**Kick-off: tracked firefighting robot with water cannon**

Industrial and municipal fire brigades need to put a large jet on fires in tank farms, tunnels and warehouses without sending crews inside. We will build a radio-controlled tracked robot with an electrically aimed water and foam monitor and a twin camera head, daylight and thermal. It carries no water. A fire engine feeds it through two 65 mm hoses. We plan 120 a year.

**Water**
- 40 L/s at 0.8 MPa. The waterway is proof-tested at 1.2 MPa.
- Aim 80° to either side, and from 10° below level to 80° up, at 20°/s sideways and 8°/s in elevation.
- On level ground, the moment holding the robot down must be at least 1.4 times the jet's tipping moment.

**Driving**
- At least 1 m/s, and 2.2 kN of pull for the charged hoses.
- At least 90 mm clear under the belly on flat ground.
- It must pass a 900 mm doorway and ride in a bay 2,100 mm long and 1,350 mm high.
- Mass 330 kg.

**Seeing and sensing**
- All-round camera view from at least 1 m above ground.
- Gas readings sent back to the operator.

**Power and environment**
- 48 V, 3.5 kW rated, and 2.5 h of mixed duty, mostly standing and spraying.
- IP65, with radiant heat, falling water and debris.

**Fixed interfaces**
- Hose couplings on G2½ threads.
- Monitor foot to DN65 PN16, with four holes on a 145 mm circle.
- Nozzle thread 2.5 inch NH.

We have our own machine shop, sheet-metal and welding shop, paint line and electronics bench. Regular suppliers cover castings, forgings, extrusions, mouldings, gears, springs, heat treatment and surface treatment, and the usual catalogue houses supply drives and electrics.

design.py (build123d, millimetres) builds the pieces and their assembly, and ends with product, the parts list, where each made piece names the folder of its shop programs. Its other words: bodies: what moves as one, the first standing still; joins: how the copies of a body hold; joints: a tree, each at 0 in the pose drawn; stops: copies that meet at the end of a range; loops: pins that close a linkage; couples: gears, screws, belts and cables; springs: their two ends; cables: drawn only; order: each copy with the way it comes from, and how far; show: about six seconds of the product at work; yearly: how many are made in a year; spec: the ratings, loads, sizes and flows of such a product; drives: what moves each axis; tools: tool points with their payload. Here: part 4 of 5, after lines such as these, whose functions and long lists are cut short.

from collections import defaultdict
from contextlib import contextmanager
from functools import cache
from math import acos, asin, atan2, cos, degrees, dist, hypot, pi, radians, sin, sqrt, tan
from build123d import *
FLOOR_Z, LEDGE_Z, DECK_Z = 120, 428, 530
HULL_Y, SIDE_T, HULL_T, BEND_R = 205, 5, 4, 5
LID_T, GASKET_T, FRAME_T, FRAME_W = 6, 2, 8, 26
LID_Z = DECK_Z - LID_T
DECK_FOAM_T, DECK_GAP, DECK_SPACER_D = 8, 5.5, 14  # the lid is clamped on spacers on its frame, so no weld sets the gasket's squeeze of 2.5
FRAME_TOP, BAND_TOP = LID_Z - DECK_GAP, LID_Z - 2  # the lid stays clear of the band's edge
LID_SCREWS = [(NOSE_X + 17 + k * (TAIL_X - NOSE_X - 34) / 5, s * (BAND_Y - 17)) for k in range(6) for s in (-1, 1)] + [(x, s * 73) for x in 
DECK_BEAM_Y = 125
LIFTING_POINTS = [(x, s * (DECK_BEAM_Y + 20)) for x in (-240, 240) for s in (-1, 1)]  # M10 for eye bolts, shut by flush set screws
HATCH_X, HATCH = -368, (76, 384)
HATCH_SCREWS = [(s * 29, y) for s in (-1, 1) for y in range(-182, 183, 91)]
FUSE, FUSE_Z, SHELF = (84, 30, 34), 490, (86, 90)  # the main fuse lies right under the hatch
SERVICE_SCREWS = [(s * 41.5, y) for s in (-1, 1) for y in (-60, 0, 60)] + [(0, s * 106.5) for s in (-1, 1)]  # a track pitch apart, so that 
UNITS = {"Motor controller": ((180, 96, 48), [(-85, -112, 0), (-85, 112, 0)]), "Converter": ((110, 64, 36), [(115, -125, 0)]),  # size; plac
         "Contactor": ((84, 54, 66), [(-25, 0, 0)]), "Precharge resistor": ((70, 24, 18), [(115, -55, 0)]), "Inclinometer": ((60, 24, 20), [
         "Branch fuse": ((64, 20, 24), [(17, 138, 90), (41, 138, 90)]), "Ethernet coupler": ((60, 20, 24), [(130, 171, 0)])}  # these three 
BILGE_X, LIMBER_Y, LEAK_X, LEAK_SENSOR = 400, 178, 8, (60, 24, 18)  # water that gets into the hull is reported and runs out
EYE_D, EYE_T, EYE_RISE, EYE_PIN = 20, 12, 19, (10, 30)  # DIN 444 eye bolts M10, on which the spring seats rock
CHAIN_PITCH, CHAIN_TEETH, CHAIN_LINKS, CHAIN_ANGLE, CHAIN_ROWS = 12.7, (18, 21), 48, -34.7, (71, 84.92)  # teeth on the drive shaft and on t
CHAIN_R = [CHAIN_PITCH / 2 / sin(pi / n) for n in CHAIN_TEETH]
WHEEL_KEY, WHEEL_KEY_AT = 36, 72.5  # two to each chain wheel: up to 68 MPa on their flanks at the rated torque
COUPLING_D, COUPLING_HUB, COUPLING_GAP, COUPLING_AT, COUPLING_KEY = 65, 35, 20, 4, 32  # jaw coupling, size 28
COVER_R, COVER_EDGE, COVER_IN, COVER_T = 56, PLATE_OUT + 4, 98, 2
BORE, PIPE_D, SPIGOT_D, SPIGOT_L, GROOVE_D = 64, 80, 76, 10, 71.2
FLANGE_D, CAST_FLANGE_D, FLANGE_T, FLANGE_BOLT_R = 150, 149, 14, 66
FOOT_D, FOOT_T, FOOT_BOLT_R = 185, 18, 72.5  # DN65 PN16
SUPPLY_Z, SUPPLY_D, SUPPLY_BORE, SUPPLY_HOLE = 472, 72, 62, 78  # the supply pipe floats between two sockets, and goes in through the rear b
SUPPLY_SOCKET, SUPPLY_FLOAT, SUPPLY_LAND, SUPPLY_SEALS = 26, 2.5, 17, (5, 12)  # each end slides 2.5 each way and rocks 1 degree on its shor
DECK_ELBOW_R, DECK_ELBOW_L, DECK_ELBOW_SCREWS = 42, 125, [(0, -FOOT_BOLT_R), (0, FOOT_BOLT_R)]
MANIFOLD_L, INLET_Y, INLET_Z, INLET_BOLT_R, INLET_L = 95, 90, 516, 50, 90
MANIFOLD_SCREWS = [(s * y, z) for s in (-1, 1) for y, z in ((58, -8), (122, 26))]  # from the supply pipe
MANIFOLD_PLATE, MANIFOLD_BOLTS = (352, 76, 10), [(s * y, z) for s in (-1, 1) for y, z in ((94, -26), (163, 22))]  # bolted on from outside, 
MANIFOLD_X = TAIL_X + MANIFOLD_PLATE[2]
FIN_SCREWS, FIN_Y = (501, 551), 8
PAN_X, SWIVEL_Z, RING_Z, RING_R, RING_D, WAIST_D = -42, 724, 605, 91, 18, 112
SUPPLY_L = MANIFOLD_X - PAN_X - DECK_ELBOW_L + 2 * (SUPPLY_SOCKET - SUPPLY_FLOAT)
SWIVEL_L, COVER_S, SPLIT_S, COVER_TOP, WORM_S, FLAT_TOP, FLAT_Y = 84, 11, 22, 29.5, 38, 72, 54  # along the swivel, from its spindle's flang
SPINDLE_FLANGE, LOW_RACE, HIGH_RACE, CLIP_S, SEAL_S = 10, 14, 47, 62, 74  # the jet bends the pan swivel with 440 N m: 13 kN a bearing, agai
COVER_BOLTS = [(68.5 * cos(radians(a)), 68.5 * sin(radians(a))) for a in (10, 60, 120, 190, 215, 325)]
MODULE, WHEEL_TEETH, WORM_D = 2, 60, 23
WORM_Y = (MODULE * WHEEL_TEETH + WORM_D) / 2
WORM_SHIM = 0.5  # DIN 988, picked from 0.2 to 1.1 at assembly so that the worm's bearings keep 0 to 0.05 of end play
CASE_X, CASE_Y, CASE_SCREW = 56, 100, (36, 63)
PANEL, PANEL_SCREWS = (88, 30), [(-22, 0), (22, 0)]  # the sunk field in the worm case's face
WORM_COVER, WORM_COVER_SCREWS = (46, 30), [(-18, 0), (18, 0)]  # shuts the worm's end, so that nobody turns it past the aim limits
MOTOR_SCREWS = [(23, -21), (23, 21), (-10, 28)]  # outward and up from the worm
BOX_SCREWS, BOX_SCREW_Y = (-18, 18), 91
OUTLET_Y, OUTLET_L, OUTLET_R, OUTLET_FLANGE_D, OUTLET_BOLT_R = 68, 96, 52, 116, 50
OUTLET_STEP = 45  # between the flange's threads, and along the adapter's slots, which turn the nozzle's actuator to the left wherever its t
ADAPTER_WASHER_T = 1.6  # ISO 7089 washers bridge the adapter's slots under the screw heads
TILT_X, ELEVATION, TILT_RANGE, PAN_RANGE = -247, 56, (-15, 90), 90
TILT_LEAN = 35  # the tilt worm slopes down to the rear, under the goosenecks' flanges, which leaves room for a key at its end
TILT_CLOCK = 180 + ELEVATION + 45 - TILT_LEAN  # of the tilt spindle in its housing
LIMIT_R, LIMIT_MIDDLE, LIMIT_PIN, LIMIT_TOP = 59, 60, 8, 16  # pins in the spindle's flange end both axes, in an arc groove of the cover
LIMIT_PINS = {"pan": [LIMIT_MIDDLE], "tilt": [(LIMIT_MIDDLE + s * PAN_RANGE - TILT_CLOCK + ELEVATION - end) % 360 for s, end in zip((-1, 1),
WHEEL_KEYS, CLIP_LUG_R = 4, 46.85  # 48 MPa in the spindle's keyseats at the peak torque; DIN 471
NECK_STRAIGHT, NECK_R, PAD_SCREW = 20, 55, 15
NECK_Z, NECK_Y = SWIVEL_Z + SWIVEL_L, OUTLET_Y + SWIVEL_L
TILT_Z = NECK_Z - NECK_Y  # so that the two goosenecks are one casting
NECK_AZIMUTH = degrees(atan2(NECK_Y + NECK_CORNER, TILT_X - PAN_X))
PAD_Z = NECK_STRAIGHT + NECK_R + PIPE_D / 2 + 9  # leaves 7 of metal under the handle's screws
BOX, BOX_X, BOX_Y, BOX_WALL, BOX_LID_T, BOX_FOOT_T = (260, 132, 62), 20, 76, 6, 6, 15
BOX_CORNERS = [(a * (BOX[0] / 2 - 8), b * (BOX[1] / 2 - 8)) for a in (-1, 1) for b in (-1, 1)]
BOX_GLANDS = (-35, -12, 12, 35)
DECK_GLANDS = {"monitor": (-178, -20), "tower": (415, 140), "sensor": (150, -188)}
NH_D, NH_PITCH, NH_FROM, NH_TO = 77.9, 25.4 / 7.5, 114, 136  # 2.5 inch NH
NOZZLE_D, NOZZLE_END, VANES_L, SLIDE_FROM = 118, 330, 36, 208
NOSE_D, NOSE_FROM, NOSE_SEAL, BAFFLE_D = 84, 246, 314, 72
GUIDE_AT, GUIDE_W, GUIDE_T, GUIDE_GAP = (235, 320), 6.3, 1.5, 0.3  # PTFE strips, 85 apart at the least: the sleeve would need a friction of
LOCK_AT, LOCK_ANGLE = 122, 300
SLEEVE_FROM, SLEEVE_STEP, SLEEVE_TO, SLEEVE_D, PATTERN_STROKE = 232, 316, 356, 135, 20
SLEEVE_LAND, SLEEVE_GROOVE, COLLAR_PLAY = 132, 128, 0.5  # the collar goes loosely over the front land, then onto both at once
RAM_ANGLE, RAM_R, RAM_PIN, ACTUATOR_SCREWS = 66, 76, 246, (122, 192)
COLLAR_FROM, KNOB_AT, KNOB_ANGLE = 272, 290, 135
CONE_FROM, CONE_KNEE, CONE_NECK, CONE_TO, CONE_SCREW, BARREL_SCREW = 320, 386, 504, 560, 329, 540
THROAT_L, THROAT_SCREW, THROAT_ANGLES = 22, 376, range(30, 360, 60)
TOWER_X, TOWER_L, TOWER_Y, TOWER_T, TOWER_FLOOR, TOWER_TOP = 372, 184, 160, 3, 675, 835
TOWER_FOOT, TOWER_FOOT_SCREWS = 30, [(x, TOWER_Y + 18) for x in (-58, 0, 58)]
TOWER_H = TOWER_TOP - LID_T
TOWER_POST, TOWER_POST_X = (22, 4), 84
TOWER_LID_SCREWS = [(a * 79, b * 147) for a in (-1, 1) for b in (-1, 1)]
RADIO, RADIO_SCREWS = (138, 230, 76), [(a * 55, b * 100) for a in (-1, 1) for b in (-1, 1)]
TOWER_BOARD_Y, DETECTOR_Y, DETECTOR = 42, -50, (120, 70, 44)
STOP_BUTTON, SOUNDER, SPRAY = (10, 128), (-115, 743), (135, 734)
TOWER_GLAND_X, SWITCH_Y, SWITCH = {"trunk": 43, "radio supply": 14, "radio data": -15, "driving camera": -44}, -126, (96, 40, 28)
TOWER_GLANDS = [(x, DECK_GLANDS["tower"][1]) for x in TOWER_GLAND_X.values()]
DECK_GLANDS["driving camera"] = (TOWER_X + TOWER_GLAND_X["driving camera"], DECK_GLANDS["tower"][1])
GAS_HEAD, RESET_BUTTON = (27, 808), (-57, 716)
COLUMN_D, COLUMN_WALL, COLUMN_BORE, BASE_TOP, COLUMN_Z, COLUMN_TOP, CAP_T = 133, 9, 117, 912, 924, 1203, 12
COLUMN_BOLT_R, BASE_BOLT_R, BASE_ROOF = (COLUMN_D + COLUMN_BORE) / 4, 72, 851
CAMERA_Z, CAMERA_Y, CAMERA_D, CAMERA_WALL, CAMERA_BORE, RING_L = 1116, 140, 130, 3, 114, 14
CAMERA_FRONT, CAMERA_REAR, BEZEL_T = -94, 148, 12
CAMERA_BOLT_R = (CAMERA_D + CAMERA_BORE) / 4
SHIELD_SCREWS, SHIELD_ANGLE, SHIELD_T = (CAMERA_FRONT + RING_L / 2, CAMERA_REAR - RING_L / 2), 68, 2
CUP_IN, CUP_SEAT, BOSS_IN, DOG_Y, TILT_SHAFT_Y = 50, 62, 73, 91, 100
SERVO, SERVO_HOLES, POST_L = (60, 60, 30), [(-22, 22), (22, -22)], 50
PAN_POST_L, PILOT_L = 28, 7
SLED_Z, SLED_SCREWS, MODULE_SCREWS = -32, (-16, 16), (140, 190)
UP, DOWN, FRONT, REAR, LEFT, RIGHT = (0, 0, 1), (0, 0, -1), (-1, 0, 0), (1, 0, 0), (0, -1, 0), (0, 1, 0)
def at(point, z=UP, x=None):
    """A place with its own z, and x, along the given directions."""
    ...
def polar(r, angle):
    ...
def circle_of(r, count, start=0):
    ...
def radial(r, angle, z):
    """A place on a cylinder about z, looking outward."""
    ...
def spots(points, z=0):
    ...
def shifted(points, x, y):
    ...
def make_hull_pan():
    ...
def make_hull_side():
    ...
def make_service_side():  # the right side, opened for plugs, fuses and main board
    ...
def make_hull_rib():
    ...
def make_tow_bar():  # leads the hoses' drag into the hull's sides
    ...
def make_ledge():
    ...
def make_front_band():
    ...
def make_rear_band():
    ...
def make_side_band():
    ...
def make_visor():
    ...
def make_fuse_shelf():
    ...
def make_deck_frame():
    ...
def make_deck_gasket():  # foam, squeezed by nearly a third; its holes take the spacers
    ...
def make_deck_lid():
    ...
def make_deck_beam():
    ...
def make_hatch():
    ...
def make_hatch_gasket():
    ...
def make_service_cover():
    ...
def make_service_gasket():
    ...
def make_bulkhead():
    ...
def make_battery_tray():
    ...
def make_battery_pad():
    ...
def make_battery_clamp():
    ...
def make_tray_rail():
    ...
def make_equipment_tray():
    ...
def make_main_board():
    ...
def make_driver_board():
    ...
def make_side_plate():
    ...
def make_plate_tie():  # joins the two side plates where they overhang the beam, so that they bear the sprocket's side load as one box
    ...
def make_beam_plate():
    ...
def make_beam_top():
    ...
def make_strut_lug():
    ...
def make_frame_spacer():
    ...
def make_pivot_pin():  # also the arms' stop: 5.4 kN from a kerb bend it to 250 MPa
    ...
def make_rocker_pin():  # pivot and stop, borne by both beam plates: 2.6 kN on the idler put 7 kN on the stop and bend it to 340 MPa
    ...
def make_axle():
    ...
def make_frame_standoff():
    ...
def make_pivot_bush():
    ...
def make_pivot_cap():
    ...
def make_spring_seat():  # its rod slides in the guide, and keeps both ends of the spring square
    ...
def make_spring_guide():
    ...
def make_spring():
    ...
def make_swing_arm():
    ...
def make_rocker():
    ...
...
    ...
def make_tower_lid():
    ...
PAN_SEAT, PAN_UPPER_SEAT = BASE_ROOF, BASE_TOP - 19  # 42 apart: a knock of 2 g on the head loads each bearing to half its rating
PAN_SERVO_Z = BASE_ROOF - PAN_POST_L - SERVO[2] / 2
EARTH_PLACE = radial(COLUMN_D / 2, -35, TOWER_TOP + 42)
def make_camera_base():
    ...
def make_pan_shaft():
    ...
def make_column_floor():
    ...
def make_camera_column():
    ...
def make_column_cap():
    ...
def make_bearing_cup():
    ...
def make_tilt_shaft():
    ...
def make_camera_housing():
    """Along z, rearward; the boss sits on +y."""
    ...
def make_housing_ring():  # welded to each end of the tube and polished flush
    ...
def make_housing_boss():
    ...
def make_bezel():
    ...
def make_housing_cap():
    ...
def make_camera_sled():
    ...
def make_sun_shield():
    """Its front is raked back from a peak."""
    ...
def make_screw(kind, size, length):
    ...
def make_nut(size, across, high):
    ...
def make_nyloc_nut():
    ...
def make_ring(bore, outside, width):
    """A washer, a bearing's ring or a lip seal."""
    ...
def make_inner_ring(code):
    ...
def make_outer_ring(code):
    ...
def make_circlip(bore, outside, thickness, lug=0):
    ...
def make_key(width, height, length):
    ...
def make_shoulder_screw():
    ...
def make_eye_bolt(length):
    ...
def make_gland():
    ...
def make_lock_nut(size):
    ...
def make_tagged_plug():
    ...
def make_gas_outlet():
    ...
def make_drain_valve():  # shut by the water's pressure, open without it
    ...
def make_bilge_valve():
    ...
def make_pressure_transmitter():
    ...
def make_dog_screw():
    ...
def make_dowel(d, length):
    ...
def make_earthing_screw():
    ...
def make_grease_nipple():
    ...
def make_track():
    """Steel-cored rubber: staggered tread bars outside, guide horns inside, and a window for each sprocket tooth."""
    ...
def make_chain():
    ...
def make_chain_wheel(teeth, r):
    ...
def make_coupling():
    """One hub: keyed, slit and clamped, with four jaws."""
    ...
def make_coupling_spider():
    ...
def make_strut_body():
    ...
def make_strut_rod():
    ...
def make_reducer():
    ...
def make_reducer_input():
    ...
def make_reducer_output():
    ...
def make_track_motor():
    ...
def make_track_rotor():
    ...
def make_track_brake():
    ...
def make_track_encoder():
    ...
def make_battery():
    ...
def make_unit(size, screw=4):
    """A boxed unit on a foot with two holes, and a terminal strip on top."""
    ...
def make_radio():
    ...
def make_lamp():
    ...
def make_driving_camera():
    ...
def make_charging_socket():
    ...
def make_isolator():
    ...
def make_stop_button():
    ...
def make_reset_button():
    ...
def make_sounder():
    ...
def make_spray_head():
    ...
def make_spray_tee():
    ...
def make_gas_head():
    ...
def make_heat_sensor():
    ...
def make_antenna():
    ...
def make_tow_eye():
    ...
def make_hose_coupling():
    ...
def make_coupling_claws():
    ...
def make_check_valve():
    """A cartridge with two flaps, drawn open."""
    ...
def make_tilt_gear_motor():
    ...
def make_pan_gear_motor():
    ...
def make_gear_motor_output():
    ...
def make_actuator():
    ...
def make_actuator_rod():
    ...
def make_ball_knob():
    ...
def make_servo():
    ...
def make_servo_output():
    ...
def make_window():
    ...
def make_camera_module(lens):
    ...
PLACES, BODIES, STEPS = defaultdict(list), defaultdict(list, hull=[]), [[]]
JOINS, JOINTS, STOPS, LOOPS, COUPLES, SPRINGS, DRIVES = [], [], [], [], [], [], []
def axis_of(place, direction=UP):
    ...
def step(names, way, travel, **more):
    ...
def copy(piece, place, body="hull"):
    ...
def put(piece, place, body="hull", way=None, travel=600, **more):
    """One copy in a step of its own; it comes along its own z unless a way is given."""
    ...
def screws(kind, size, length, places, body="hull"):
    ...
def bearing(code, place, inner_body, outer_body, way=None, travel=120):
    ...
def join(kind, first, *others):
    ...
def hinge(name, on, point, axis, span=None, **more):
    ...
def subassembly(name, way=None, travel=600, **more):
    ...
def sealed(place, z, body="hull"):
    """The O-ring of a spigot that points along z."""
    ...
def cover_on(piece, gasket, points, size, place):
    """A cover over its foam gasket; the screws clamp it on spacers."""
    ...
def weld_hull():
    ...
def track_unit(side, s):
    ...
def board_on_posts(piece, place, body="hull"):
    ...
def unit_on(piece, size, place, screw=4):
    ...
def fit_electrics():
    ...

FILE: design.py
def fit_supply():
    """The pipe is pushed into the deck elbow through the rear band, and the manifold over its other end."""
    block = at((MANIFOLD_X, 0, SUPPLY_Z), REAR, RIGHT)
    pipe, plate = block * Pos(0, 0, SUPPLY_SOCKET - SUPPLY_FLOAT - SUPPLY_L), block * Pos(0, 0, -MANIFOLD_PLATE[2])
    with subassembly("supply line", REAR):
        put("Supply pipe", pipe)
        for z in SUPPLY_SEALS[::-1]:
            put("O-ring 67x3", pipe * Pos(0, 0, z), way=FRONT, travel=30)
            put("O-ring 67x3", pipe * Pos(0, 0, SUPPLY_L - z), travel=30)
    with subassembly("inlets", REAR):
        put("Manifold", block)
        put("Manifold plate", plate, way=FRONT)
        screws("Sunk", 8, 20, [plate * at((x, y, 0), DOWN) for x, y in MANIFOLD_SCREWS])
        put("Hose guard", at((MANIFOLD_X + MANIFOLD_L, 0, FIN_SCREWS[0] - 15), UP, LEFT), way=REAR)
        screws("Cap", 8, 14, [block * Pos(-FIN_Y, z - SUPPLY_Z, MANIFOLD_L + HULL_T) for z in FIN_SCREWS])
        for x, y, _ in MANIFOLD_PORTS[1:]:
            port = block * Pos(x, y, MANIFOLD_L)
            with subassembly(f"inlet {x}", REAR):
                put("Inlet", port)
                put("Check valve", port * Pos(0, 0, 40))  # shut in by the coupling
                sealed(port, -5)
            screws("Cap", 6, 20, [port * p for p in spots(circle_of(INLET_BOLT_R, 4, 45), 10)])
            step([copy(piece, port * Pos(0, 0, INLET_L + 6)) for piece in ("Hose coupling", "Coupling claws")], REAR, 100)
        for piece, port in MANIFOLD_TAPS.items():
            put(piece, block * port, travel=40)
    screws("Cap", 8, 22, [block * p for p in spots(MANIFOLD_BOLTS)])


def close_deck():
    """For the battery it is hoisted straight up, with monitor and tower on it, once the pipe is drawn and four leads are unplugged at the service cover."""
    join("glue", "Deck frame-1", put("Deck gasket", Pos(0, 0, FRAME_TOP)))
    for p in spots(LID_SCREWS, FRAME_TOP):
        put("Spacer M8", p, travel=20)
    with subassembly("deck", UP):
        join("weld", put("Deck lid", Pos(0, 0, LID_Z)), *[put("Deck beam", at((0, s * DECK_BEAM_Y + LID_T / 2, LID_Z), LEFT), way=DOWN) for s in (-1, 1)])
        put("Deck elbow", at((PAN_X, 0, LID_Z), DOWN, REAR))
        screws("Sunk", 6, 16, spots(shifted(DECK_ELBOW_SCREWS, PAN_X, 0), DECK_Z))
    screws("Set", 10, 10, spots(LIFTING_POINTS, DECK_Z))
    screws("Sunk", 8, 20, spots(LID_SCREWS, DECK_Z))
    cover_on("Hatch", "Hatch gasket", HATCH_SCREWS, 4, Pos(HATCH_X, 0, DECK_Z))
    for name, point in DECK_GLANDS.items():
        put("Heat sensor" if name == "sensor" else "Gland", Pos(*point, DECK_Z))


def swivel(name, frame, turn, inner, outer, ratio, plug, ends):
    """A spindle on the inner body, turned so far in the frame; the housing and the worm drive on the outer body."""
    spindle, worm = frame * Rot(0, 0, turn), f"{name} worm"
    case = frame * at((0, -WORM_Y, WORM_S), LEFT, REAR)
    mesh = (turn + 90 + 180 / WHEEL_TEETH) % (360 / WHEEL_TEETH) - 180 / WHEEL_TEETH
    shaft = frame * at((0, -WORM_Y, WORM_S), REAR, RIGHT) * Rot(0, 0, -mesh * WHEEL_TEETH)
    hub = put("Swivel spindle", spindle, inner)
    sealed(spindle, -5, inner)
    pins = [put("Limit pin", spindle * Pos(*polar(LIMIT_R, a), 0), inner, travel=30) for a in LIMIT_PINS[name]]
    join("press", hub, *pins)
    cover = put("Swivel cover", frame, outer)
    join("press", cover, bearing("3816", frame * Pos(0, 0, LOW_RACE), inner, outer)[1])
    STOPS.extend({"joint": name, "at": end, "between": [pin, cover]} for end, pin in zip(ends, (pins[0], pins[-1])))
    for k in range(WHEEL_KEYS):
        put("Key 6x6x16", spindle * radial(36.5, 360 * k / WHEEL_KEYS, WORM_S), inner, travel=30)
    gear = put("Worm wheel", spindle * Pos(0, 0, WORM_S), inner)
    _, ring = bearing("3816", frame * Pos(0, 0, HIGH_RACE), inner, outer)
    join("snap", hub, put("Circlip 80", spindle * Pos(0, 0, CLIP_S), inner, travel=60))
    sealed(spindle, SEAL_S, inner)
    join("press", put("Swivel housing", frame, outer), ring)
    sealed(frame, SWIVEL_L + 5, outer)
    screws("Cap", 5, 65, [frame * p for p in spots(COVER_BOLTS, SWIVEL_L - 7)], outer)
    put(plug, frame * GREASE_PORT * Rot(0, 0, -90), outer, travel=30)
    toward_motor = axis_of(case, FRONT)
    with subassembly(f"{name} drive", axis_of(case), 150):
        put("Worm case", case, outer)  # its angular bearings, face to face, take the worm's 3.3 kN of thrust
        put("Worm shim", shaft * Pos(0, 0, WORM_SEAT + 8), outer, toward_motor, 150)
        far, _ = bearing("7001", shaft * Pos(0, 0, WORM_SEAT), worm, outer, toward_motor, 150)
        screw = put("Worm", shaft, worm, toward_motor, 200)
        near, _ = bearing("7001", shaft * at((0, 0, -WORM_SEAT), DOWN), worm, outer, toward_motor)
        join("press", screw, far, near)
        motor = [copy(f"{name.title()} gear motor", case, outer), copy(f"{name.title()} gear motor output", shaft, worm)]
        step(motor, toward_motor, 60)
        screws("Cap", 4, 12, [case * at((-CASE_X - 5, y, z), FRONT) for z, y in MOTOR_SCREWS], outer)
        put("Worm cover", case * WORM_COVER_PLACE, outer, travel=30)
        screws("Button", 4, 8, [case * WORM_COVER_PLACE * p for p in spots(WORM_COVER_SCREWS, COVER_T)], outer)
        put("Grease nipple", case * PANEL_PLACE, outer)
        put("Case plate", case * PANEL_PLACE, outer, travel=30)
        screws("Button", 4, 8, [case * PANEL_PLACE * p for p in spots(PANEL_SCREWS, COVER_T)], outer)
    screws("Cap", 8, 45, [case * Pos(s * CASE_SCREW[0], CASE_SCREW[1] - WORM_S, CASE_Y - WORM_Y - 10) for s in (-1, 1)], outer)
    hinge(worm, outer, shaft.position, axis_of(shaft))
    COUPLES.append({"follows": worm, "drive": name, "ratio": ratio, "between": [screw, gear]})
    return motor


AIM = (-cos(radians(ELEVATION)), 0, sin(radians(ELEVATION)))
BARREL = at((TILT_X, 0, TILT_Z), AIM, (-AIM[2], 0, AIM[0]))
PAN_SWIVEL, TILT_SWIVEL = Pos(PAN_X, 0, SWIVEL_Z), at((TILT_X, OUTLET_Y, TILT_Z), RIGHT, REAR) * Rot(0, 0, TILT_LEAN)
BOX_PLACE = at((BOX_X, -BOX_Y, SWIVEL_Z + FLAT_TOP - 0.5 + BOX_FOOT_T + BOX[1] / 2), LEFT, REAR)


def fit_monitor():
    deck, pan_ends, tilt_ends = Pos(PAN_X, 0, DECK_Z), [-PAN_RANGE, PAN_RANGE], [end - ELEVATION for end in TILT_RANGE]
    with subassembly("pedestal", UP):
        put("Pedestal", deck)
        sealed(deck, -LID_T - 5)
    for x, y in circle_of(FOOT_BOLT_R, 4, 45):
        put("Washer M16", deck * Pos(x, y, FOOT_T), way=(x, y, 0), travel=60)
        put("Hex screw M16x45", deck * Pos(x, y, FOOT_T + 3), path=[(0, 0, 47), (x, y, 0)])
    for turn in (45, 225):
        put("Guard bow", Pos(PAN_X, 0, RING_Z) * Rot(0, 0, turn), way=UP)
    for a in range(0, 360, 90):
        put("Ring spoke", deck * radial(WAIST_D / 2, a, RING_Z - DECK_Z), path=[(0, 0, -22), (*polar(80, a), 0)])
        screws("Button", 6, 55, [deck * radial(RING_R + RING_D / 2, a, RING_Z - DECK_Z)])
    with subassembly("pan swivel", UP):
        motor = swivel("pan", PAN_SWIVEL, 0, "hull", "pan", WHEEL_TEETH, "Set screw M6x8", pan_ends)
    hinge("pan", "hull", PAN_SWIVEL.position, UP, pan_ends)
    DRIVES.append({"joint": "pan", "by": motor, "rated": 75, "peak": 150, "speed": 24, "brake": True})  # 2.8 N m at 240 rpm, 60 : 1, 45% through; no brake, the worm locks itself
    for x, y in circle_of(FLANGE_BOLT_R, 4):
        put("Hex screw M8x20", PAN_SWIVEL * at((x, y, -SPINDLE_FLANGE), DOWN), path=[(0, 0, -22), (x, y, 0)])

    across, along = polar(1, NECK_AZIMUTH)
    necks = [at((PAN_X, 0, NECK_Z), UP, (across, along, 0)), at((TILT_X, NECK_Y, TILT_Z), RIGHT, (-across, 0, along))]
    joint, bolts = necks[0] * NECK_JOINT, circle_of(FLANGE_BOLT_R, 4, 45)
    put("Gooseneck", necks[0], "pan")
    screws("Cap", 8, 25, [necks[0] * p for p in spots(bolts, FLANGE_T - 1)], "pan")
    with subassembly("joint sleeve", axis_of(joint), 60):
        put("Joint sleeve", joint, "pan")
        sealed(joint, -5.5, "pan")
        sealed(joint, 5.5, "pan")
    outlet = at(TILT_SWIVEL.position, LEFT, AIM)
    with subassembly("tilt arm", axis_of(joint), 60):
        motor = swivel("tilt", TILT_SWIVEL, TILT_CLOCK, "tilt", "pan", -WHEEL_TEETH, "Tagged plug", tilt_ends)
        put("Gooseneck", necks[1], "pan", travel=200)
        screws("Cap", 8, 25, [necks[1] * p for p in spots(bolts, FLANGE_T - 1)], "pan")
        put("Outlet elbow", outlet, "tilt")
        screws("Cap", 8, 22, [outlet * p for p in spots(bolts, FLANGE_T - 1)], "tilt")
    hinge("tilt", "pan", BARREL.position, RIGHT, tilt_ends)
    DRIVES.append({"joint": "tilt", "by": motor, "rated": 100, "peak": 200, "speed": 9, "brake": True})  # 3.8 N m at 90 rpm, 60 : 1, 45% through; no brake, the worm locks itself
    for x, y in bolts:
        screws("Cap", 8, 35, [joint * at((x, y, 1 - FLANGE_T), DOWN)], "pan")
        put("Nut M8", joint * Pos(x, y, FLANGE_T - 1), "pan", path=[axis_of(joint, (0, 0, 10)), axis_of(joint, (x / 4, y / 4, 0)), (0, 60 if (joint * Pos(x, y)).position.Y > joint.position.Y else -60, 0)])
    pad = Pos((necks[0] * Pos(NECK_R, 0, PAD_Z)).position)
    put("Handle", pad * Rot(90, 0, 0), "pan", UP)
    for s in (-1, 1):
        put("Button screw M6x16", pad * Pos(s * PAD_SCREW, 0, 10), "pan", path=[(0, 0, 18), (0, -60, 0)])

    put("Box foot", Pos(PAN_X, -BOX_SCREW_Y, SWIVEL_Z + FLAT_TOP - 0.5), "pan", LEFT)
    put("Monitor box", BOX_PLACE, "pan")
    for x in BOX_SCREWS:
        put("Hex screw M6x30", BOX_PLACE * at((PAN_X - BOX_X + x, BOX_WALL - BOX[1] / 2, BOX_SCREW_Y - BOX_Y), RIGHT), "pan", path=[(0, 0, 32), (0, -120, 0)])
    board_on_posts("Driver board", BOX_PLACE * Pos(0, 0, BOX_WALL + 3), "pan")
    for y in BOX_GLANDS:
        put("Gland", BOX_PLACE * at((-BOX[0] / 2, y, BOX[2] / 2 + 4), FRONT), "pan", travel=30)
    rim = BOX_PLACE * Pos(0, 0, BOX[2])
    put("Box gasket", rim, "pan", travel=30)
    for p in spots(BOX_CORNERS):
        put("Spacer M5", rim * p, "pan", travel=20)
    put("Box lid", rim * Pos(0, 0, GASKET_T), "pan")
    screws("Cap", 5, 16, [rim * p for p in spots(BOX_CORNERS, GASKET_T + BOX_LID_T)], "pan")


def fit_nozzle():
    with subassembly("nozzle adapter", AIM):
        put("Nozzle adapter", BARREL, "tilt")
        sealed(BARREL * Pos(0, 0, OUTLET_L), -5, "tilt")
    for p in spots(circle_of(OUTLET_BOLT_R, 4, OUTLET_STEP / 2), OUTLET_L + 10):
        put("Washer M6", BARREL * p, "tilt", travel=30)
        screws("Hex", 6, 25, [BARREL * p * Pos(0, 0, ADAPTER_WASHER_T)], "tilt")
    back = axis_of(BARREL, DOWN)
    with subassembly("nozzle", AIM):
        put("Nozzle body", BARREL, "tilt")
        put("Stream straightener", BARREL * Pos(0, 0, NH_TO), "tilt", back)
        put("Baffle stem", BARREL * Pos(0, 0, NH_TO + VANES_L), "tilt")
        screws("Cap", 10, 55, [BARREL * at((0, 0, NH_TO), DOWN)], "tilt")
        put("Nozzle gasket", BARREL * Pos(0, 0, NH_TO - 2.5), "tilt", back)
        put("O-ring 79x3", BARREL * Pos(0, 0, NOSE_SEAL), "tilt", travel=60)
        put("Nose guide strip", BARREL * Pos(0, 0, GUIDE_AT[1]), "tilt", in_place="wound")
    put("Lock screw", BARREL * radial(NH_D / 2 + 18, LOCK_ANGLE, LOCK_AT), "tilt", travel=30)
    with subassembly("pattern sleeve", AIM):
        put("Pattern sleeve", BARREL, "pattern")
        put("Sleeve guide strip", BARREL * Pos(0, 0, GUIDE_AT[0]), "pattern", in_place="wound")
    ram = [copy("Actuator", BARREL, "tilt"), copy("Actuator rod", BARREL * Rot(0, 0, RAM_ANGLE - 90) * Pos(0, RAM_R), "pattern")]
    step(ram, LEFT, 200)
    screws("Cap", 6, 14, [BARREL * at((0, NOZZLE_D / 2 + 3, z), RIGHT) for z in ACTUATOR_SCREWS], "tilt")
    screws("Cap", 8, 25, [BARREL * radial(2 * RAM_R - SLEEVE_D / 2, RAM_ANGLE, RAM_PIN)], "pattern")
    JOINTS.append({"name": "pattern", "type": "slide", "on": "tilt", "moves": "pattern", "at": tuple(BARREL.position), "axis": AIM, "range": [-PATTERN_STROKE, 0]})
    DRIVES.append({"joint": "pattern", "by": ram, "rated": 500, "peak": 800, "speed": 5, "brake": True})  # no brake, its screw locks itself
    with subassembly("foam barrel", AIM):
        put("Foam collar", BARREL, "pattern")
        with subassembly("foam cone", AIM):
            put("Foam cone", BARREL, "pattern")
            put("Foam throat", BARREL, "pattern", back)
            screws("Button", 5, 10, [BARREL * radial(82, a, THROAT_SCREW) for a in THROAT_ANGLES], "pattern")
        screws("Button", 5, 10, [BARREL * radial(82, a, CONE_SCREW) for a in range(45, 360, 90)], "pattern")
        put("Foam barrel", BARREL, "pattern")
        screws("Button", 5, 16, [BARREL * radial(69, a, BARREL_SCREW) for a in range(45, 360, 90)], "pattern")
    for a in (KNOB_ANGLE, KNOB_ANGLE + 180):
        put("Ball knob", BARREL * radial(SLEEVE_GROOVE / 2, a, KNOB_AT), "pattern", travel=40)


TOWER = Pos(TOWER_X, 0, 0)


def fit_tower():
    floor = TOWER_FLOOR + TOWER_T
    with subassembly("tower", UP):
        wrap = put("Tower wrap", TOWER)
        sides = [put("Tower side", TOWER * Rot(0, 0, turn), way=way) for turn, way in ((0, LEFT), (180, RIGHT))]
        join("weld", wrap, *sides)
        join("weld", put("Tower frame", TOWER * Pos(0, 0, TOWER_H - GASKET_T - LID_T)), wrap, *sides)
        for side, s in zip(sides, (-1, 1)):
            for x in (-TOWER_POST_X, TOWER_POST_X):
                join("weld", put("Tower post", TOWER * at((x, s * (TOWER_Y - TOWER_T), DECK_Z), (-s, 0, 0), (0, -s, 0)), way=DOWN), side, wrap)
        put("Radio", TOWER * Pos(0, 0, TOWER_FLOOR), way=DOWN)
        screws("Cap", 5, 12, [TOWER * p for p in spots(RADIO_SCREWS, floor)])
        fittings = [*[("Gland", at((x, y, TOWER_FLOOR), DOWN)) for x, y in TOWER_GLANDS], ("Gas head", at((GAS_HEAD[0], -TOWER_Y, GAS_HEAD[1]), LEFT, UP)),
                    ("Reset button", at((RESET_BUTTON[0], -TOWER_Y, RESET_BUTTON[1]), LEFT)), *[(piece, at((-x, TOWER_Y, z), RIGHT)) for piece, (x, z) in (("Gas outlet", GAS_HEAD), ("Gland", RESET_BUTTON))],
                    ("Sounder", at((-TOWER_L / 2, *SOUNDER), FRONT)), *[("Spray head", at((TOWER_L / 2, s * SPRAY[0], SPRAY[1]), REAR, UP)) for s in (-1, 1)]]
        for piece, place in fittings:
            put(piece, TOWER * place, travel=30)
            nut = TOWER * place * at((0, 0, -TOWER_T), DOWN)
            put("Lock nut M16", nut, path=[axis_of(nut, (0, 0, 45)), (TOWER_X - nut.position.X, -nut.position.Y, 60), (0, 0, 200)] if nut.position.Z > floor + 1 else [(0, 0, 20), (0, -50, 0), (0, 0, 200)])
        unit_on("Gas detector", DETECTOR, TOWER * Pos(0, DETECTOR_Y, floor), 3)
        unit_on("Ethernet switch", SWITCH, TOWER * Pos(0, SWITCH_Y, floor), 3)
        board_on_posts("Driver board", TOWER * Pos(0, TOWER_BOARD_Y, floor))
        cover_on("Service cover", "Service gasket", SERVICE_SCREWS, 3, TOWER * TOWER_DOOR)
        put("Tower gasket", TOWER * Pos(0, 0, TOWER_H - GASKET_T))
    screws("Button", 6, 10, [TOWER * Pos(x, s * y, DECK_Z + TOWER_T) for x, y in TOWER_FOOT_SCREWS for s in (-1, 1)])


def camera(side, s):
    """A housing on the tilt shaft, with its window, module and shield."""
    tube, upright = (at((TOWER_X, s * CAMERA_Y, CAMERA_Z), REAR, x) for x in ((0, 0, s), UP))
    boss, nose, tail = at((TOWER_X, 0, CAMERA_Z), (0, s, 0), FRONT), upright * at((0, 0, CAMERA_FRONT), DOWN, REAR), upright * Pos(0, 0, CAMERA_REAR)
    with subassembly(f"{side} camera", (0, s, 0), 100):
        join("weld", put("Camera housing", tube, "camera tilt"), put("Housing boss", boss, "camera tilt", (0, -s, 0), 60), *[put("Housing ring", end, "camera tilt") for end in (nose, tail)])
    for a in (0, 180):
        put("Dog screw", boss * radial(17, a, DOG_Y), "camera tilt", travel=20)
    with subassembly(f"{side} window", FRONT):
        join("glue", put("Bezel", nose, "camera tilt"), put("Window" if s < 0 else "Infrared window", nose, "camera tilt", REAR))
        put("O-ring 109x3", nose * Pos(0, 0, -3), "camera tilt", REAR, 30)
    screws("Cap", 4, 20, [nose * p for p in spots(circle_of(CAMERA_BOLT_R, 4, 45), BEZEL_T)], "camera tilt")
    sled = tail * Pos(0, 0, -PILOT_L)
    with subassembly(f"{side} module", REAR):
        put("Housing cap", tail, "camera tilt")
        put("O-ring 109x3", tail * Pos(0, 0, -3), "camera tilt", FRONT, 30)
        put("Camera sled", sled, "camera tilt", FRONT)
        screws("Cap", 4, 8, [sled * at((SLED_Z + 20, y, -2), DOWN) for y in SLED_SCREWS], "camera tilt")
        put("Daylight camera" if s < 0 else "Thermal imager", sled, "camera tilt", UP)
        screws("Cap", 4, 8, [sled * at((SLED_Z, 0, -z), FRONT) for z in MODULE_SCREWS], "camera tilt")
    screws("Cap", 4, 16, [tail * p for p in spots(circle_of(CAMERA_BOLT_R, 4, 45), 8)], "camera tilt")
    put("Sun shield", upright, "camera tilt", UP)
    screws("Button", 3, 6, [upright * radial(CAMERA_D / 2 + SHIELD_T, 0, z) for z in SHIELD_SCREWS], "camera tilt")


def fit_camera_head():
    pan, tilt = hinge("camera pan", "hull", (TOWER_X, 0, BASE_TOP), UP, [-182.5, 182.5]), hinge("camera tilt", "camera pan", (TOWER_X, 0, CAMERA_Z), RIGHT, [-95, 95])
    ring, high = circle_of(COLUMN_BOLT_R, 4, 45), lambda z: TOWER * Pos(0, 0, z)
    axle = at((TOWER_X, 0, CAMERA_Z), RIGHT, FRONT)
    with subassembly("camera head", UP):
        base = put("Camera base", TOWER)
        put("Earthing screw", TOWER * EARTH_PLACE, travel=20)
        for z, way in ((PAN_SEAT, DOWN), (PAN_UPPER_SEAT, UP)):
            bearing("6005", high(z), pan, "hull", way)
        join("press", base, put("Lip seal 30x47", high(PAN_UPPER_SEAT + 12)))
        with subassembly("column", UP):
            column = put("Camera column", TOWER, pan)
            with subassembly("column cap", UP):
                put("Column cap", high(COLUMN_TOP), pan)
                put("O-ring 112x3", high(COLUMN_TOP - 3), pan, DOWN, 30)
                posts = [axle * at((x, SERVO[1] / 2, -8), RIGHT) for x in (-12, 12)]
                with subassembly("tilt servo", DOWN):
                    servo = [copy("Camera servo", axle, pan), copy("Camera servo output", axle * Rot(0, 0, 270), tilt)]
                    step(servo, UP, 100)
                    for post in posts:
                        put("Standoff M5x50", post, pan)
                screws("Sunk", 5, 30, [post * Pos(0, 0, COLUMN_TOP + CAP_T - CAMERA_Z - SERVO[1] / 2) for post in posts], pan)
            screws("Sunk", 4, 20, [TOWER * p for p in spots(ring, COLUMN_TOP + CAP_T)], pan)
            put("Tilt shaft", axle, tilt)
            screws("Set", 5, 6, [axle * radial(16, 270, -20)], tilt)
            for flip in (0, 180):
                end = axle * Rot(flip, 0, 0)
                with subassembly(f"bearing cup {flip}", axis_of(end), 100):
                    cup = put("Bearing cup", end, pan)
                    bearing("6804", end * Pos(0, 0, CUP_IN), tilt, pan, axis_of(end, DOWN))
                    join("press", cup, column, put("Lip seal 20x32", end * Pos(0, 0, BOSS_IN - 8), pan))
            with subassembly("column floor", DOWN):
                put("Column floor", TOWER, pan)
                put("O-ring 112x3", high(COLUMN_Z + 3), pan, UP, 30)
                shaft = put("Pan shaft", TOWER, pan)
                screws("Cap", 5, 16, [TOWER * p for p in spots(circle_of(22, 4), COLUMN_Z + PILOT_L + 6)], pan)
            screws("Sunk", 4, 20, [TOWER * at((x, y, BASE_TOP + 2), DOWN) for x, y in ring], pan)
        DRIVES.append({"joint": tilt, "by": servo, "rated": 12, "peak": 24, "speed": 12, "brake": True})  # no brake, its worm locks itself
        join("snap", shaft, put("Circlip 25", high(PAN_SEAT - 1.2), pan, DOWN))
        put("Tower lid", high(TOWER_H), way=DOWN)
        screws("Cap", 6, 14, [TOWER * at((x, y, TOWER_H), DOWN) for x, y in circle_of(BASE_BOLT_R, 4, 45)])
        for x, y in SERVO_HOLES:
            put("Standoff M5x28", TOWER * at((x, y, BASE_ROOF), DOWN))
        servo = [copy("Camera servo", high(PAN_SERVO_Z)), copy("Camera servo output", high(PAN_SERVO_Z), pan)]
        step(servo, DOWN, 100)
        screws("Cap", 5, 40, [TOWER * at((x, y, PAN_SERVO_Z - SERVO[2] / 2), DOWN) for x, y in SERVO_HOLES])
        screws("Set", 5, 6, [high(PAN_SERVO_Z) * radial(16, 0, -20)], pan)
        DRIVES.append({"joint": pan, "by": servo, "rated": 12, "peak": 24, "speed": 24, "brake": True})  # no brake, its worm locks itself
        put("Stop button", TOWER * Pos(*STOP_BUTTON, TOWER_TOP))
    screws("Sunk", 6, 14, [TOWER * p for p in spots(TOWER_LID_SCREWS, TOWER_TOP)])
    camera("left", -1)
    camera("right", 1)


weld_hull()
track_unit("left", -1)
track_unit("right", 1)
fit_electrics()
close_deck()
fit_supply()
fit_monitor()
fit_nozzle()
fit_tower()
fit_camera_head()

if __name__ == "__main__":
    assembly = Compound(children=[
        *[place * make_hull_pan() for place in PLACES["Hull pan"]],  # Hull pan
        *[place * make_hull_side() for place in PLACES["Hull side"]],  # Hull side
        *[place * make_service_side() for place in PLACES["Service side"]],  # Service side
        *[place * make_battery_tray() for place in PLACES["Battery tray"]],  # Battery tray
        *[place * make_tow_bar() for place in PLACES["Tow bar"]],  # Tow bar
        *[place * make_bulkhead() for place in PLACES["Bulkhead"]],  # Bulkhead
        *[place * make_hull_rib() for place in PLACES["Hull rib"]],  # Hull rib
        *[place * make_tray_rail() for place in PLACES["Tray rail"]],  # Tray rail
        *[place * make_ledge() for place in PLACES["Ledge"]],  # Ledge
        *[place * make_front_band() for place in PLACES["Front band"]],  # Front band
        *[place * make_rear_band() for place in PLACES["Rear band"]],  # Rear band
        *[place * make_side_band() for place in PLACES["Side band"]],  # Side band
        *[place * make_visor() for place in PLACES["Visor"]],  # Visor
        *[place * make_fuse_shelf() for place in PLACES["Fuse shelf"]],  # Fuse shelf
        *[place * make_deck_frame() for place in PLACES["Deck frame"]],  # Deck frame
        *[place * make_tow_eye() for place in PLACES["Tow eye"]],  # Tow eye
        *[place * make_bilge_valve() for place in PLACES["Bilge valve"]],  # Bilge valve
        *[place * make_frame_standoff() for place in PLACES["Frame standoff"]],  # Frame standoff
        *[place * make_reducer_input() for place in PLACES["Reducer input"]],  # Reducer input
        *[place * make_reducer_output() for place in PLACES["Reducer output"]],  # Reducer output
        *[place * make_reducer() for place in PLACES["Reducer"]],  # Reducer
        *[place * make_coupling() for place in PLACES["Coupling"]],  # Coupling
        *[place * make_coupling_spider() for place in PLACES["Coupling spider"]],  # Coupling spider
        *[place * make_drive_sleeve() for place in PLACES["Drive sleeve"]],  # Drive sleeve
        *[place * make_track_motor() for place in PLACES["Track motor"]],  # Track motor
        *[place * make_track_rotor() for place in PLACES["Track rotor"]],  # Track rotor
        *[place * make_track_brake() for place in PLACES["Track brake"]],  # Track brake
        *[place * make_track_encoder() for place in PLACES["Track encoder"]],  # Track encoder
        *[place * make_beam_plate() for place in PLACES["Beam plate"]],  # Beam plate
        *[place * make_beam_top() for place in PLACES["Beam top"]],  # Beam top
        *[place * make_strut_lug() for place in PLACES["Strut lug"]],  # Strut lug
        *[place * make_frame_spacer() for place in PLACES["Frame spacer"]],  # Frame spacer
        *[place * make_roller_bracket() for place in PLACES["Roller bracket"]],  # Roller bracket
        *[place * make_axle() for place in PLACES["Axle"]],  # Axle
        *[place * make_return_roller() for place in PLACES["Return roller"]],  # Return roller
        *[place * make_spring_seat() for place in PLACES["Spring seat"]],  # Spring seat
        *[place * make_spring_guide() for place in PLACES["Spring guide"]],  # Spring guide
        *[place * make_dowel(*EYE_PIN) for place in PLACES["Seat pin"]],  # Seat pin
        *[place * make_spring() for place in PLACES["Spring"]],  # Spring
        *[place * make_swing_arm() for place in PLACES["Swing arm"]],  # Swing arm
        *[place * make_pivot_bush() for place in PLACES["Pivot bush"]],  # Pivot bush
        *[place * make_pivot_pin() for place in PLACES["Pivot pin"]],  # Pivot pin
        *[place * make_rocker_pin() for place in PLACES["Rocker pin"]],  # Rocker pin
        *[place * make_road_wheel() for place in PLACES["Road wheel"]],  # Road wheel
        *[place * make_rocker() for place in PLACES["Rocker"]],  # Rocker
        *[place * make_right_rocker() for place in PLACES["Right rocker"]],  # Right rocker
        *[place * make_idler_slider() for place in PLACES["Idler slider"]],  # Idler slider
        *[place * make_lead_wheel() for place in PLACES["Lead wheel"]],  # Lead wheel
        *[place * make_idler_wheel() for place in PLACES["Idler wheel"]],  # Idler wheel
        *[place * make_strut_body() for place in PLACES["Strut body"]],  # Strut body
        *[place * make_strut_rod() for place in PLACES["Strut rod"]],  # Strut rod
        *[place * make_shoulder_screw() for place in PLACES["Shoulder screw"]],  # Shoulder screw
        *[place * make_side_plate() for place in PLACES["Side plate"]],  # Side plate
        *[place * make_plate_tie() for place in PLACES["Plate tie"]],  # Plate tie
        *[place * make_bearing_housing() for place in PLACES["Bearing housing"]],  # Bearing housing
        *[place * make_pilot_housing() for place in PLACES["Pilot housing"]],  # Pilot housing

        *[place * make_eccentric_housing() for place in PLACES["Eccentric housing"]],  # Eccentric housing
        *[place * make_drive_shaft() for place in PLACES["Drive shaft"]],  # Drive shaft
        *[place * make_sprocket_shaft() for place in PLACES["Sprocket shaft"]],  # Sprocket shaft
        *[place * make_sprocket_disc() for place in PLACES["Sprocket disc"]],  # Sprocket disc
        *[place * make_sprocket_drum() for place in PLACES["Sprocket drum"]],  # Sprocket drum
        *[place * make_pivot_cap() for place in PLACES["Pivot cap"]],  # Pivot cap
        *[place * make_chain_wheel(CHAIN_TEETH[0], CHAIN_R[0]) for place in PLACES["Drive chain wheel"]],  # Drive chain wheel
        *[place * make_chain_wheel(CHAIN_TEETH[1], CHAIN_R[1]) for place in PLACES["Chain wheel"]],  # Chain wheel
        *[place * make_shaft_cap() for place in PLACES["Shaft cap"]],  # Shaft cap
        *[place * make_chain() for place in PLACES["Chain"]],  # Chain
        *[place * make_track() for place in PLACES["Track"]],  # Track
        *[place * make_cover_face() for place in PLACES["Cover face"]],  # Cover face
        *[place * make_cover_rim() for place in PLACES["Cover rim"]],  # Cover rim
        *[place * make_battery_pad() for place in PLACES["Battery pad"]],  # Battery pad
        *[place * make_battery() for place in PLACES["Battery"]],  # Battery
        *[place * make_battery_clamp() for place in PLACES["Battery clamp"]],  # Battery clamp
        *[place * make_equipment_tray() for place in PLACES["Equipment tray"]],  # Equipment tray
        *[place * make_unit(UNITS["Motor controller"][0]) for place in PLACES["Motor controller"]],  # Motor controller
        *[place * make_unit(UNITS["Converter"][0]) for place in PLACES["Converter"]],  # Converter
        *[place * make_unit(UNITS["Contactor"][0]) for place in PLACES["Contactor"]],  # Contactor
        *[place * make_unit(FUSE) for place in PLACES["Fuse"]],  # Fuse
        *[place * make_unit(UNITS["Precharge resistor"][0]) for place in PLACES["Precharge resistor"]],  # Precharge resistor
        *[place * make_unit(UNITS["Branch fuse"][0]) for place in PLACES["Branch fuse"]],  # Branch fuse
        *[place * make_unit(UNITS["Inclinometer"][0]) for place in PLACES["Inclinometer"]],  # Inclinometer
        *[place * make_unit(UNITS["Ethernet coupler"][0]) for place in PLACES["Ethernet coupler"]],  # Ethernet coupler
        *[place * make_unit(LEAK_SENSOR) for place in PLACES["Leak sensor"]],  # Leak sensor
        *[place * make_main_board() for place in PLACES["Main board"]],  # Main board
        *[place * make_charging_socket() for place in PLACES["Charging socket"]],  # Charging socket
        *[place * make_lock_nut(20) for place in PLACES["Lock nut M20"]],  # Lock nut M20
        *[place * make_isolator() for place in PLACES["Isolator"]],  # Isolator
        *[place * make_driving_camera() for place in PLACES["Driving camera"]],  # Driving camera
        *[place * make_lamp() for place in PLACES["Lamp"]],  # Lamp
        *[place * make_antenna() for place in PLACES["Antenna"]],  # Antenna
        *[place * make_lock_nut(16) for place in PLACES["Lock nut M16"]],  # Lock nut M16
        *[place * make_service_gasket() for place in PLACES["Service gasket"]],  # Service gasket
        *[place * make_ring(3.2, 6, GASKET_T) for place in PLACES["Spacer M3"]],  # Spacer M3
        *[place * make_service_cover() for place in PLACES["Service cover"]],  # Service cover
        *[place * make_deck_elbow() for place in PLACES["Deck elbow"]],  # Deck elbow
        *[place * make_supply_pipe() for place in PLACES["Supply pipe"]],  # Supply pipe
        *[place * make_manifold() for place in PLACES["Manifold"]],  # Manifold
        *[place * make_manifold_plate() for place in PLACES["Manifold plate"]],  # Manifold plate
        *[place * make_hose_guard() for place in PLACES["Hose guard"]],  # Hose guard
        *[place * make_inlet() for place in PLACES["Inlet"]],  # Inlet
        *[place * make_check_valve() for place in PLACES["Check valve"]],  # Check valve
        *[place * make_hose_coupling() for place in PLACES["Hose coupling"]],  # Hose coupling
        *[place * make_coupling_claws() for place in PLACES["Coupling claws"]],  # Coupling claws
        *[place * make_spray_tee() for place in PLACES["Spray tee"]],  # Spray tee
        *[place * make_drain_valve() for place in PLACES["Drain valve"]],  # Drain valve
        *[place * make_pressure_transmitter() for place in PLACES["Pressure transmitter"]],  # Pressure transmitter
        *[place * make_deck_gasket() for place in PLACES["Deck gasket"]],  # Deck gasket
        *[place * make_ring(8.4, DECK_SPACER_D, DECK_GAP) for place in PLACES["Spacer M8"]],  # Spacer M8
        *[place * make_deck_lid() for place in PLACES["Deck lid"]],  # Deck lid
        *[place * make_deck_beam() for place in PLACES["Deck beam"]],  # Deck beam
        *[place * make_hatch_gasket() for place in PLACES["Hatch gasket"]],  # Hatch gasket
        *[place * make_ring(4.3, 8, GASKET_T) for place in PLACES["Spacer M4"]],  # Spacer M4
        *[place * make_hatch() for place in PLACES["Hatch"]],  # Hatch
        *[place * make_gland() for place in PLACES["Gland"]],  # Gland
        *[place * make_heat_sensor() for place in PLACES["Heat sensor"]],  # Heat sensor
        *[place * make_pedestal() for place in PLACES["Pedestal"]],  # Pedestal
        *[place * make_guard_bow() for place in PLACES["Guard bow"]],  # Guard bow
        *[place * make_ring_spoke() for place in PLACES["Ring spoke"]],  # Ring spoke
        *[place * make_swivel_spindle() for place in PLACES["Swivel spindle"]],  # Swivel spindle
        *[place * make_dowel(LIMIT_PIN, LIMIT_TOP) for place in PLACES["Limit pin"]],  # Limit pin
        *[place * make_swivel_cover() for place in PLACES["Swivel cover"]],  # Swivel cover
        *[place * make_worm_wheel() for place in PLACES["Worm wheel"]],  # Worm wheel
        *[place * make_swivel_housing() for place in PLACES["Swivel housing"]],  # Swivel housing
        *[place * make_worm_case() for place in PLACES["Worm case"]],  # Worm case
        *[place * make_ring(20, 27.9, WORM_SHIM) for place in PLACES["Worm shim"]],  # Worm shim
        *[place * make_case_plate() for place in PLACES["Case plate"]],  # Case plate
        *[place * make_worm() for place in PLACES["Worm"]],  # Worm
        *[place * make_pan_gear_motor() for place in PLACES["Pan gear motor"]],  # Pan gear motor
        *[place * make_gear_motor_output() for place in PLACES["Pan gear motor output"]],  # Pan gear motor output
        *[place * make_worm_cover() for place in PLACES["Worm cover"]],  # Worm cover
        *[place * make_grease_nipple() for place in PLACES["Grease nipple"]],  # Grease nipple
        *[place * make_gooseneck() for place in PLACES["Gooseneck"]],  # Gooseneck
        *[place * make_joint_sleeve() for place in PLACES["Joint sleeve"]],  # Joint sleeve
        *[place * make_tilt_gear_motor() for place in PLACES["Tilt gear motor"]],  # Tilt gear motor
        *[place * make_gear_motor_output() for place in PLACES["Tilt gear motor output"]],  # Tilt gear motor output
        *[place * make_outlet_elbow() for place in PLACES["Outlet elbow"]],  # Outlet elbow
        *[place * make_tagged_plug() for place in PLACES["Tagged plug"]],  # Tagged plug
        *[place * make_handle() for place in PLACES["Handle"]],  # Handle
        *[place * make_box_foot() for place in PLACES["Box foot"]],  # Box foot
        *[place * make_monitor_box() for place in PLACES["Monitor box"]],  # Monitor box
        *[place * make_driver_board() for place in PLACES["Driver board"]],  # Driver board
        *[place * make_box_gasket() for place in PLACES["Box gasket"]],  # Box gasket
        *[place * make_ring(5.3, 10, GASKET_T) for place in PLACES["Spacer M5"]],  # Spacer M5
        *[place * make_box_lid() for place in PLACES["Box lid"]],  # Box lid
        *[place * make_nozzle_adapter() for place in PLACES["Nozzle adapter"]],  # Nozzle adapter
        *[place * make_nozzle_body() for place in PLACES["Nozzle body"]],  # Nozzle body
        *[place * make_stream_straightener() for place in PLACES["Stream straightener"]],  # Stream straightener
        *[place * make_baffle_stem() for place in PLACES["Baffle stem"]],  # Baffle stem
        *[place * make_ring(BORE, 79, 2.5) for place in PLACES["Nozzle gasket"]],  # Nozzle gasket
        *[place * make_pattern_sleeve() for place in PLACES["Pattern sleeve"]],  # Pattern sleeve
        *[place * make_ring(NOSE_D - 0.1 - 2 * GUIDE_T, NOSE_D - 0.1, GUIDE_W) for place in PLACES["Nose guide strip"]],  # Nose guide strip
        *[place * make_ring(NOZZLE_D, NOZZLE_D + 2 * GUIDE_T, GUIDE_W) for place in PLACES["Sleeve guide strip"]],  # Sleeve guide strip
        *[place * make_screw("Set", 6, 18) for place in PLACES["Lock screw"]],  # Lock screw
        *[place * make_actuator() for place in PLACES["Actuator"]],  # Actuator
        *[place * make_actuator_rod() for place in PLACES["Actuator rod"]],  # Actuator rod
        *[place * make_foam_collar() for place in PLACES["Foam collar"]],  # Foam collar
        *[place * make_foam_cone() for place in PLACES["Foam cone"]],  # Foam cone
        *[place * make_foam_throat() for place in PLACES["Foam throat"]],  # Foam throat
        *[place * make_foam_barrel() for place in PLACES["Foam barrel"]],  # Foam barrel
        *[place * make_ball_knob() for place in PLACES["Ball knob"]],  # Ball knob
        *[place * make_tower_wrap() for place in PLACES["Tower wrap"]],  # Tower wrap
        *[place * make_tower_side() for place in PLACES["Tower side"]],  # Tower side
        *[place * make_tower_frame() for place in PLACES["Tower frame"]],  # Tower frame
        *[place * make_tower_post() for place in PLACES["Tower post"]],  # Tower post
        *[place * make_radio() for place in PLACES["Radio"]],  # Radio
        *[place * make_gas_head() for place in PLACES["Gas head"]],  # Gas head
        *[place * make_reset_button() for place in PLACES["Reset button"]],  # Reset button
        *[place * make_gas_outlet() for place in PLACES["Gas outlet"]],  # Gas outlet
        *[place * make_sounder() for place in PLACES["Sounder"]],  # Sounder
        *[place * make_spray_head() for place in PLACES["Spray head"]],  # Spray head
        *[place * make_unit(DETECTOR, 3) for place in PLACES["Gas detector"]],  # Gas detector
        *[place * make_unit(SWITCH, 3) for place in PLACES["Ethernet switch"]],  # Ethernet switch
        *[place * make_tower_gasket() for place in PLACES["Tower gasket"]],  # Tower gasket
        *[place * make_camera_base() for place in PLACES["Camera base"]],  # Camera base
        *[place * make_earthing_screw() for place in PLACES["Earthing screw"]],  # Earthing screw
        *[place * make_camera_column() for place in PLACES["Camera column"]],  # Camera column
        *[place * make_column_cap() for place in PLACES["Column cap"]],  # Column cap
        *[place * make_servo() for place in PLACES["Camera servo"]],  # Camera servo
        *[place * make_servo_output() for place in PLACES["Camera servo output"]],  # Camera servo output
        *[place * make_tilt_shaft() for place in PLACES["Tilt shaft"]],  # Tilt shaft
        *[place * make_bearing_cup() for place in PLACES["Bearing cup"]],  # Bearing cup
        *[place * make_column_floor() for place in PLACES["Column floor"]],  # Column floor
        *[place * make_pan_shaft() for place in PLACES["Pan shaft"]],  # Pan shaft
        *[place * make_tower_lid() for place in PLACES["Tower lid"]],  # Tower lid
        *[place * make_stop_button() for place in PLACES["Stop button"]],  # Stop button
        *[place * make_camera_housing() for place in PLACES["Camera housing"]],  # Camera housing
        *[place * make_housing_boss() for place in PLACES["Housing boss"]],  # Housing boss
        *[place * make_housing_ring() for place in PLACES["Housing ring"]],  # Housing ring
        *[place * make_dog_screw() for place in PLACES["Dog screw"]],  # Dog screw
        *[place * make_bezel() for place in PLACES["Bezel"]],  # Bezel
        *[place * make_window() for place in PLACES["Window"]],  # Window
        *[place * make_housing_cap() for place in PLACES["Housing cap"]],  # Housing cap
        *[place * make_camera_sled() for place in PLACES["Camera sled"]],  # Camera sled
        *[place * make_camera_module(44) for place in PLACES["Daylight camera"]],  # Daylight camera
        *[place * make_sun_shield() for place in PLACES["Sun shield"]],  # Sun shield
        *[place * make_window() for place in PLACES["Infrared window"]],  # Infrared window
        *[place * make_camera_module(34) for place in PLACES["Thermal imager"]],  # Thermal imager
        *[place * make_inner_ring("3816") for place in PLACES["Bearing 3816 inner"]],  # Bearing 3816 inner
        *[place * make_outer_ring("3816") for place in PLACES["Bearing 3816 outer"]],  # Bearing 3816 outer
        *[place * make_inner_ring("7001") for place in PLACES["Bearing 7001 inner"]],  # Bearing 7001 inner
        *[place * make_outer_ring("7001") for place in PLACES["Bearing 7001 outer"]],  # Bearing 7001 outer
        *[place * make_inner_ring("6004") for place in PLACES["Bearing 6004 inner"]],  # Bearing 6004 inner
        *[place * make_outer_ring("6004") for place in PLACES["Bearing 6004 outer"]],  # Bearing 6004 outer
        *[place * make_inner_ring("6005") for place in PLACES["Bearing 6005 inner"]],  # Bearing 6005 inner
        *[place * make_outer_ring("6005") for place in PLACES["Bearing 6005 outer"]],  # Bearing 6005 outer
        *[place * make_inner_ring("6006") for place in PLACES["Bearing 6006 inner"]],  # Bearing 6006 inner
        *[place * make_outer_ring("6006") for place in PLACES["Bearing 6006 outer"]],  # Bearing 6006 outer
        *[place * make_inner_ring("6804") for place in PLACES["Bearing 6804 inner"]],  # Bearing 6804 inner
        *[place * make_outer_ring("6804") for place in PLACES["Bearing 6804 outer"]],  # Bearing 6804 outer
        *[place * make_inner_ring("7004") for place in PLACES["Bearing 7004 inner"]],  # Bearing 7004 inner
        *[place * make_outer_ring("7004") for place in PLACES["Bearing 7004 outer"]],  # Bearing 7004 outer
        *[place * make_screw("Button", 3, 6) for place in PLACES["Button screw M3x6"]],  # Button screw M3x6
        *[place * make_screw("Button", 3, 8) for place in PLACES["Button screw M3x8"]],  # Button screw M3x8
        *[place * make_screw("Button", 4, 8) for place in PLACES["Button screw M4x8"]],  # Button screw M4x8
        *[place * make_screw("Button", 4, 10) for place in PLACES["Button screw M4x10"]],  # Button screw M4x10
        *[place * make_screw("Button", 5, 10) for place in PLACES["Button screw M5x10"]],  # Button screw M5x10
        *[place * make_screw("Button", 5, 12) for place in PLACES["Button screw M5x12"]],  # Button screw M5x12
        *[place * make_screw("Button", 5, 16) for place in PLACES["Button screw M5x16"]],  # Button screw M5x16
        *[place * make_screw("Button", 6, 10) for place in PLACES["Button screw M6x10"]],  # Button screw M6x10
        *[place * make_screw("Button", 6, 16) for place in PLACES["Button screw M6x16"]],  # Button screw M6x16
        *[place * make_screw("Button", 6, 55) for place in PLACES["Button screw M6x55"]],  # Button screw M6x55
        *[place * make_screw("Button", 8, 20) for place in PLACES["Button screw M8x20"]],  # Button screw M8x20
        *[place * make_screw("Button", 8, 25) for place in PLACES["Button screw M8x25"]],  # Button screw M8x25
        *[place * make_screw("Cap", 10, 140) for place in PLACES["Cap screw M10x140"]],  # Cap screw M10x140
        *[place * make_screw("Cap", 10, 25) for place in PLACES["Cap screw M10x25"]],  # Cap screw M10x25
        *[place * make_screw("Cap", 10, 55) for place in PLACES["Cap screw M10x55"]],  # Cap screw M10x55
        *[place * make_screw("Cap", 3, 6) for place in PLACES["Cap screw M3x6"]],  # Cap screw M3x6
        *[place * make_screw("Cap", 4, 12) for place in PLACES["Cap screw M4x12"]],  # Cap screw M4x12
        *[place * make_screw("Cap", 4, 16) for place in PLACES["Cap screw M4x16"]],  # Cap screw M4x16
        *[place * make_screw("Cap", 4, 20) for place in PLACES["Cap screw M4x20"]],  # Cap screw M4x20
        *[place * make_screw("Cap", 4, 8) for place in PLACES["Cap screw M4x8"]],  # Cap screw M4x8
        *[place * make_screw("Cap", 5, 10) for place in PLACES["Cap screw M5x10"]],  # Cap screw M5x10
        *[place * make_screw("Cap", 5, 12) for place in PLACES["Cap screw M5x12"]],  # Cap screw M5x12
        *[place * make_screw("Cap", 5, 16) for place in PLACES["Cap screw M5x16"]],  # Cap screw M5x16
        *[place * make_screw("Cap", 5, 40) for place in PLACES["Cap screw M5x40"]],  # Cap screw M5x40
        *[place * make_screw("Cap", 5, 65) for place in PLACES["Cap screw M5x65"]],  # Cap screw M5x65
        *[place * make_screw("Cap", 6, 14) for place in PLACES["Cap screw M6x14"]],  # Cap screw M6x14
        *[place * make_screw("Cap", 6, 20) for place in PLACES["Cap screw M6x20"]],  # Cap screw M6x20
        *[place * make_screw("Cap", 8, 14) for place in PLACES["Cap screw M8x14"]],  # Cap screw M8x14
        *[place * make_screw("Cap", 8, 22) for place in PLACES["Cap screw M8x22"]],  # Cap screw M8x22
        *[place * make_screw("Cap", 8, 25) for place in PLACES["Cap screw M8x25"]],  # Cap screw M8x25
        *[place * make_screw("Cap", 8, 35) for place in PLACES["Cap screw M8x35"]],  # Cap screw M8x35
        *[place * make_screw("Cap", 8, 45) for place in PLACES["Cap screw M8x45"]],  # Cap screw M8x45
        *[place * make_screw("Cap", 8, 80) for place in PLACES["Cap screw M8x80"]],  # Cap screw M8x80
        *[place * make_circlip(23.9, 31, 1.2) for place in PLACES["Circlip 25"]],  # Circlip 25
        *[place * make_circlip(37, 44.5, 1.75) for place in PLACES["Circlip 42"]],  # Circlip 42
        *[place * make_circlip(76.5, 88, 2.5, CLIP_LUG_R) for place in PLACES["Circlip 80"]],  # Circlip 80
        *[place * make_eye_bolt(25) for place in PLACES["Eye bolt M10x25"]],  # Eye bolt M10x25
        *[place * make_eye_bolt(35) for place in PLACES["Eye bolt M10x35"]],  # Eye bolt M10x35
        *[place * make_screw("Hex", 10, 35) for place in PLACES["Hex screw M10x35"]],  # Hex screw M10x35
        *[place * make_screw("Hex", 16, 45) for place in PLACES["Hex screw M16x45"]],  # Hex screw M16x45
        *[place * make_screw("Hex", 6, 25) for place in PLACES["Hex screw M6x25"]],  # Hex screw M6x25
        *[place * make_screw("Hex", 6, 30) for place in PLACES["Hex screw M6x30"]],  # Hex screw M6x30
        *[place * make_screw("Hex", 8, 20) for place in PLACES["Hex screw M8x20"]],  # Hex screw M8x20
        *[place * make_screw("Hex", 8, 45) for place in PLACES["Hex screw M8x45"]],  # Hex screw M8x45
        *[place * make_key(6, 6, 16) for place in PLACES["Key 6x6x16"]],  # Key 6x6x16
        *[place * make_key(8, 7, COUPLING_KEY) for place in PLACES["Key 8x7x32"]],  # Key 8x7x32
        *[place * make_key(8, 7, WHEEL_KEY) for place in PLACES["Key 8x7x36"]],  # Key 8x7x36
        *[place * make_key(8, 7, 70) for place in PLACES["Key 8x7x70"]],  # Key 8x7x70
        *[place * make_ring(20, 32, 7) for place in PLACES["Lip seal 20x32"]],  # Lip seal 20x32
        *[place * make_ring(30, 47, 7) for place in PLACES["Lip seal 30x47"]],  # Lip seal 30x47
        *[place * make_nut(8, 13, 6.8) for place in PLACES["Nut M8"]],  # Nut M8
        *[place * make_nyloc_nut() for place in PLACES["Nyloc nut M8"]],  # Nyloc nut M8
        *[place * make_nut(10, 16, 5) for place in PLACES["Thin nut M10"]],  # Thin nut M10
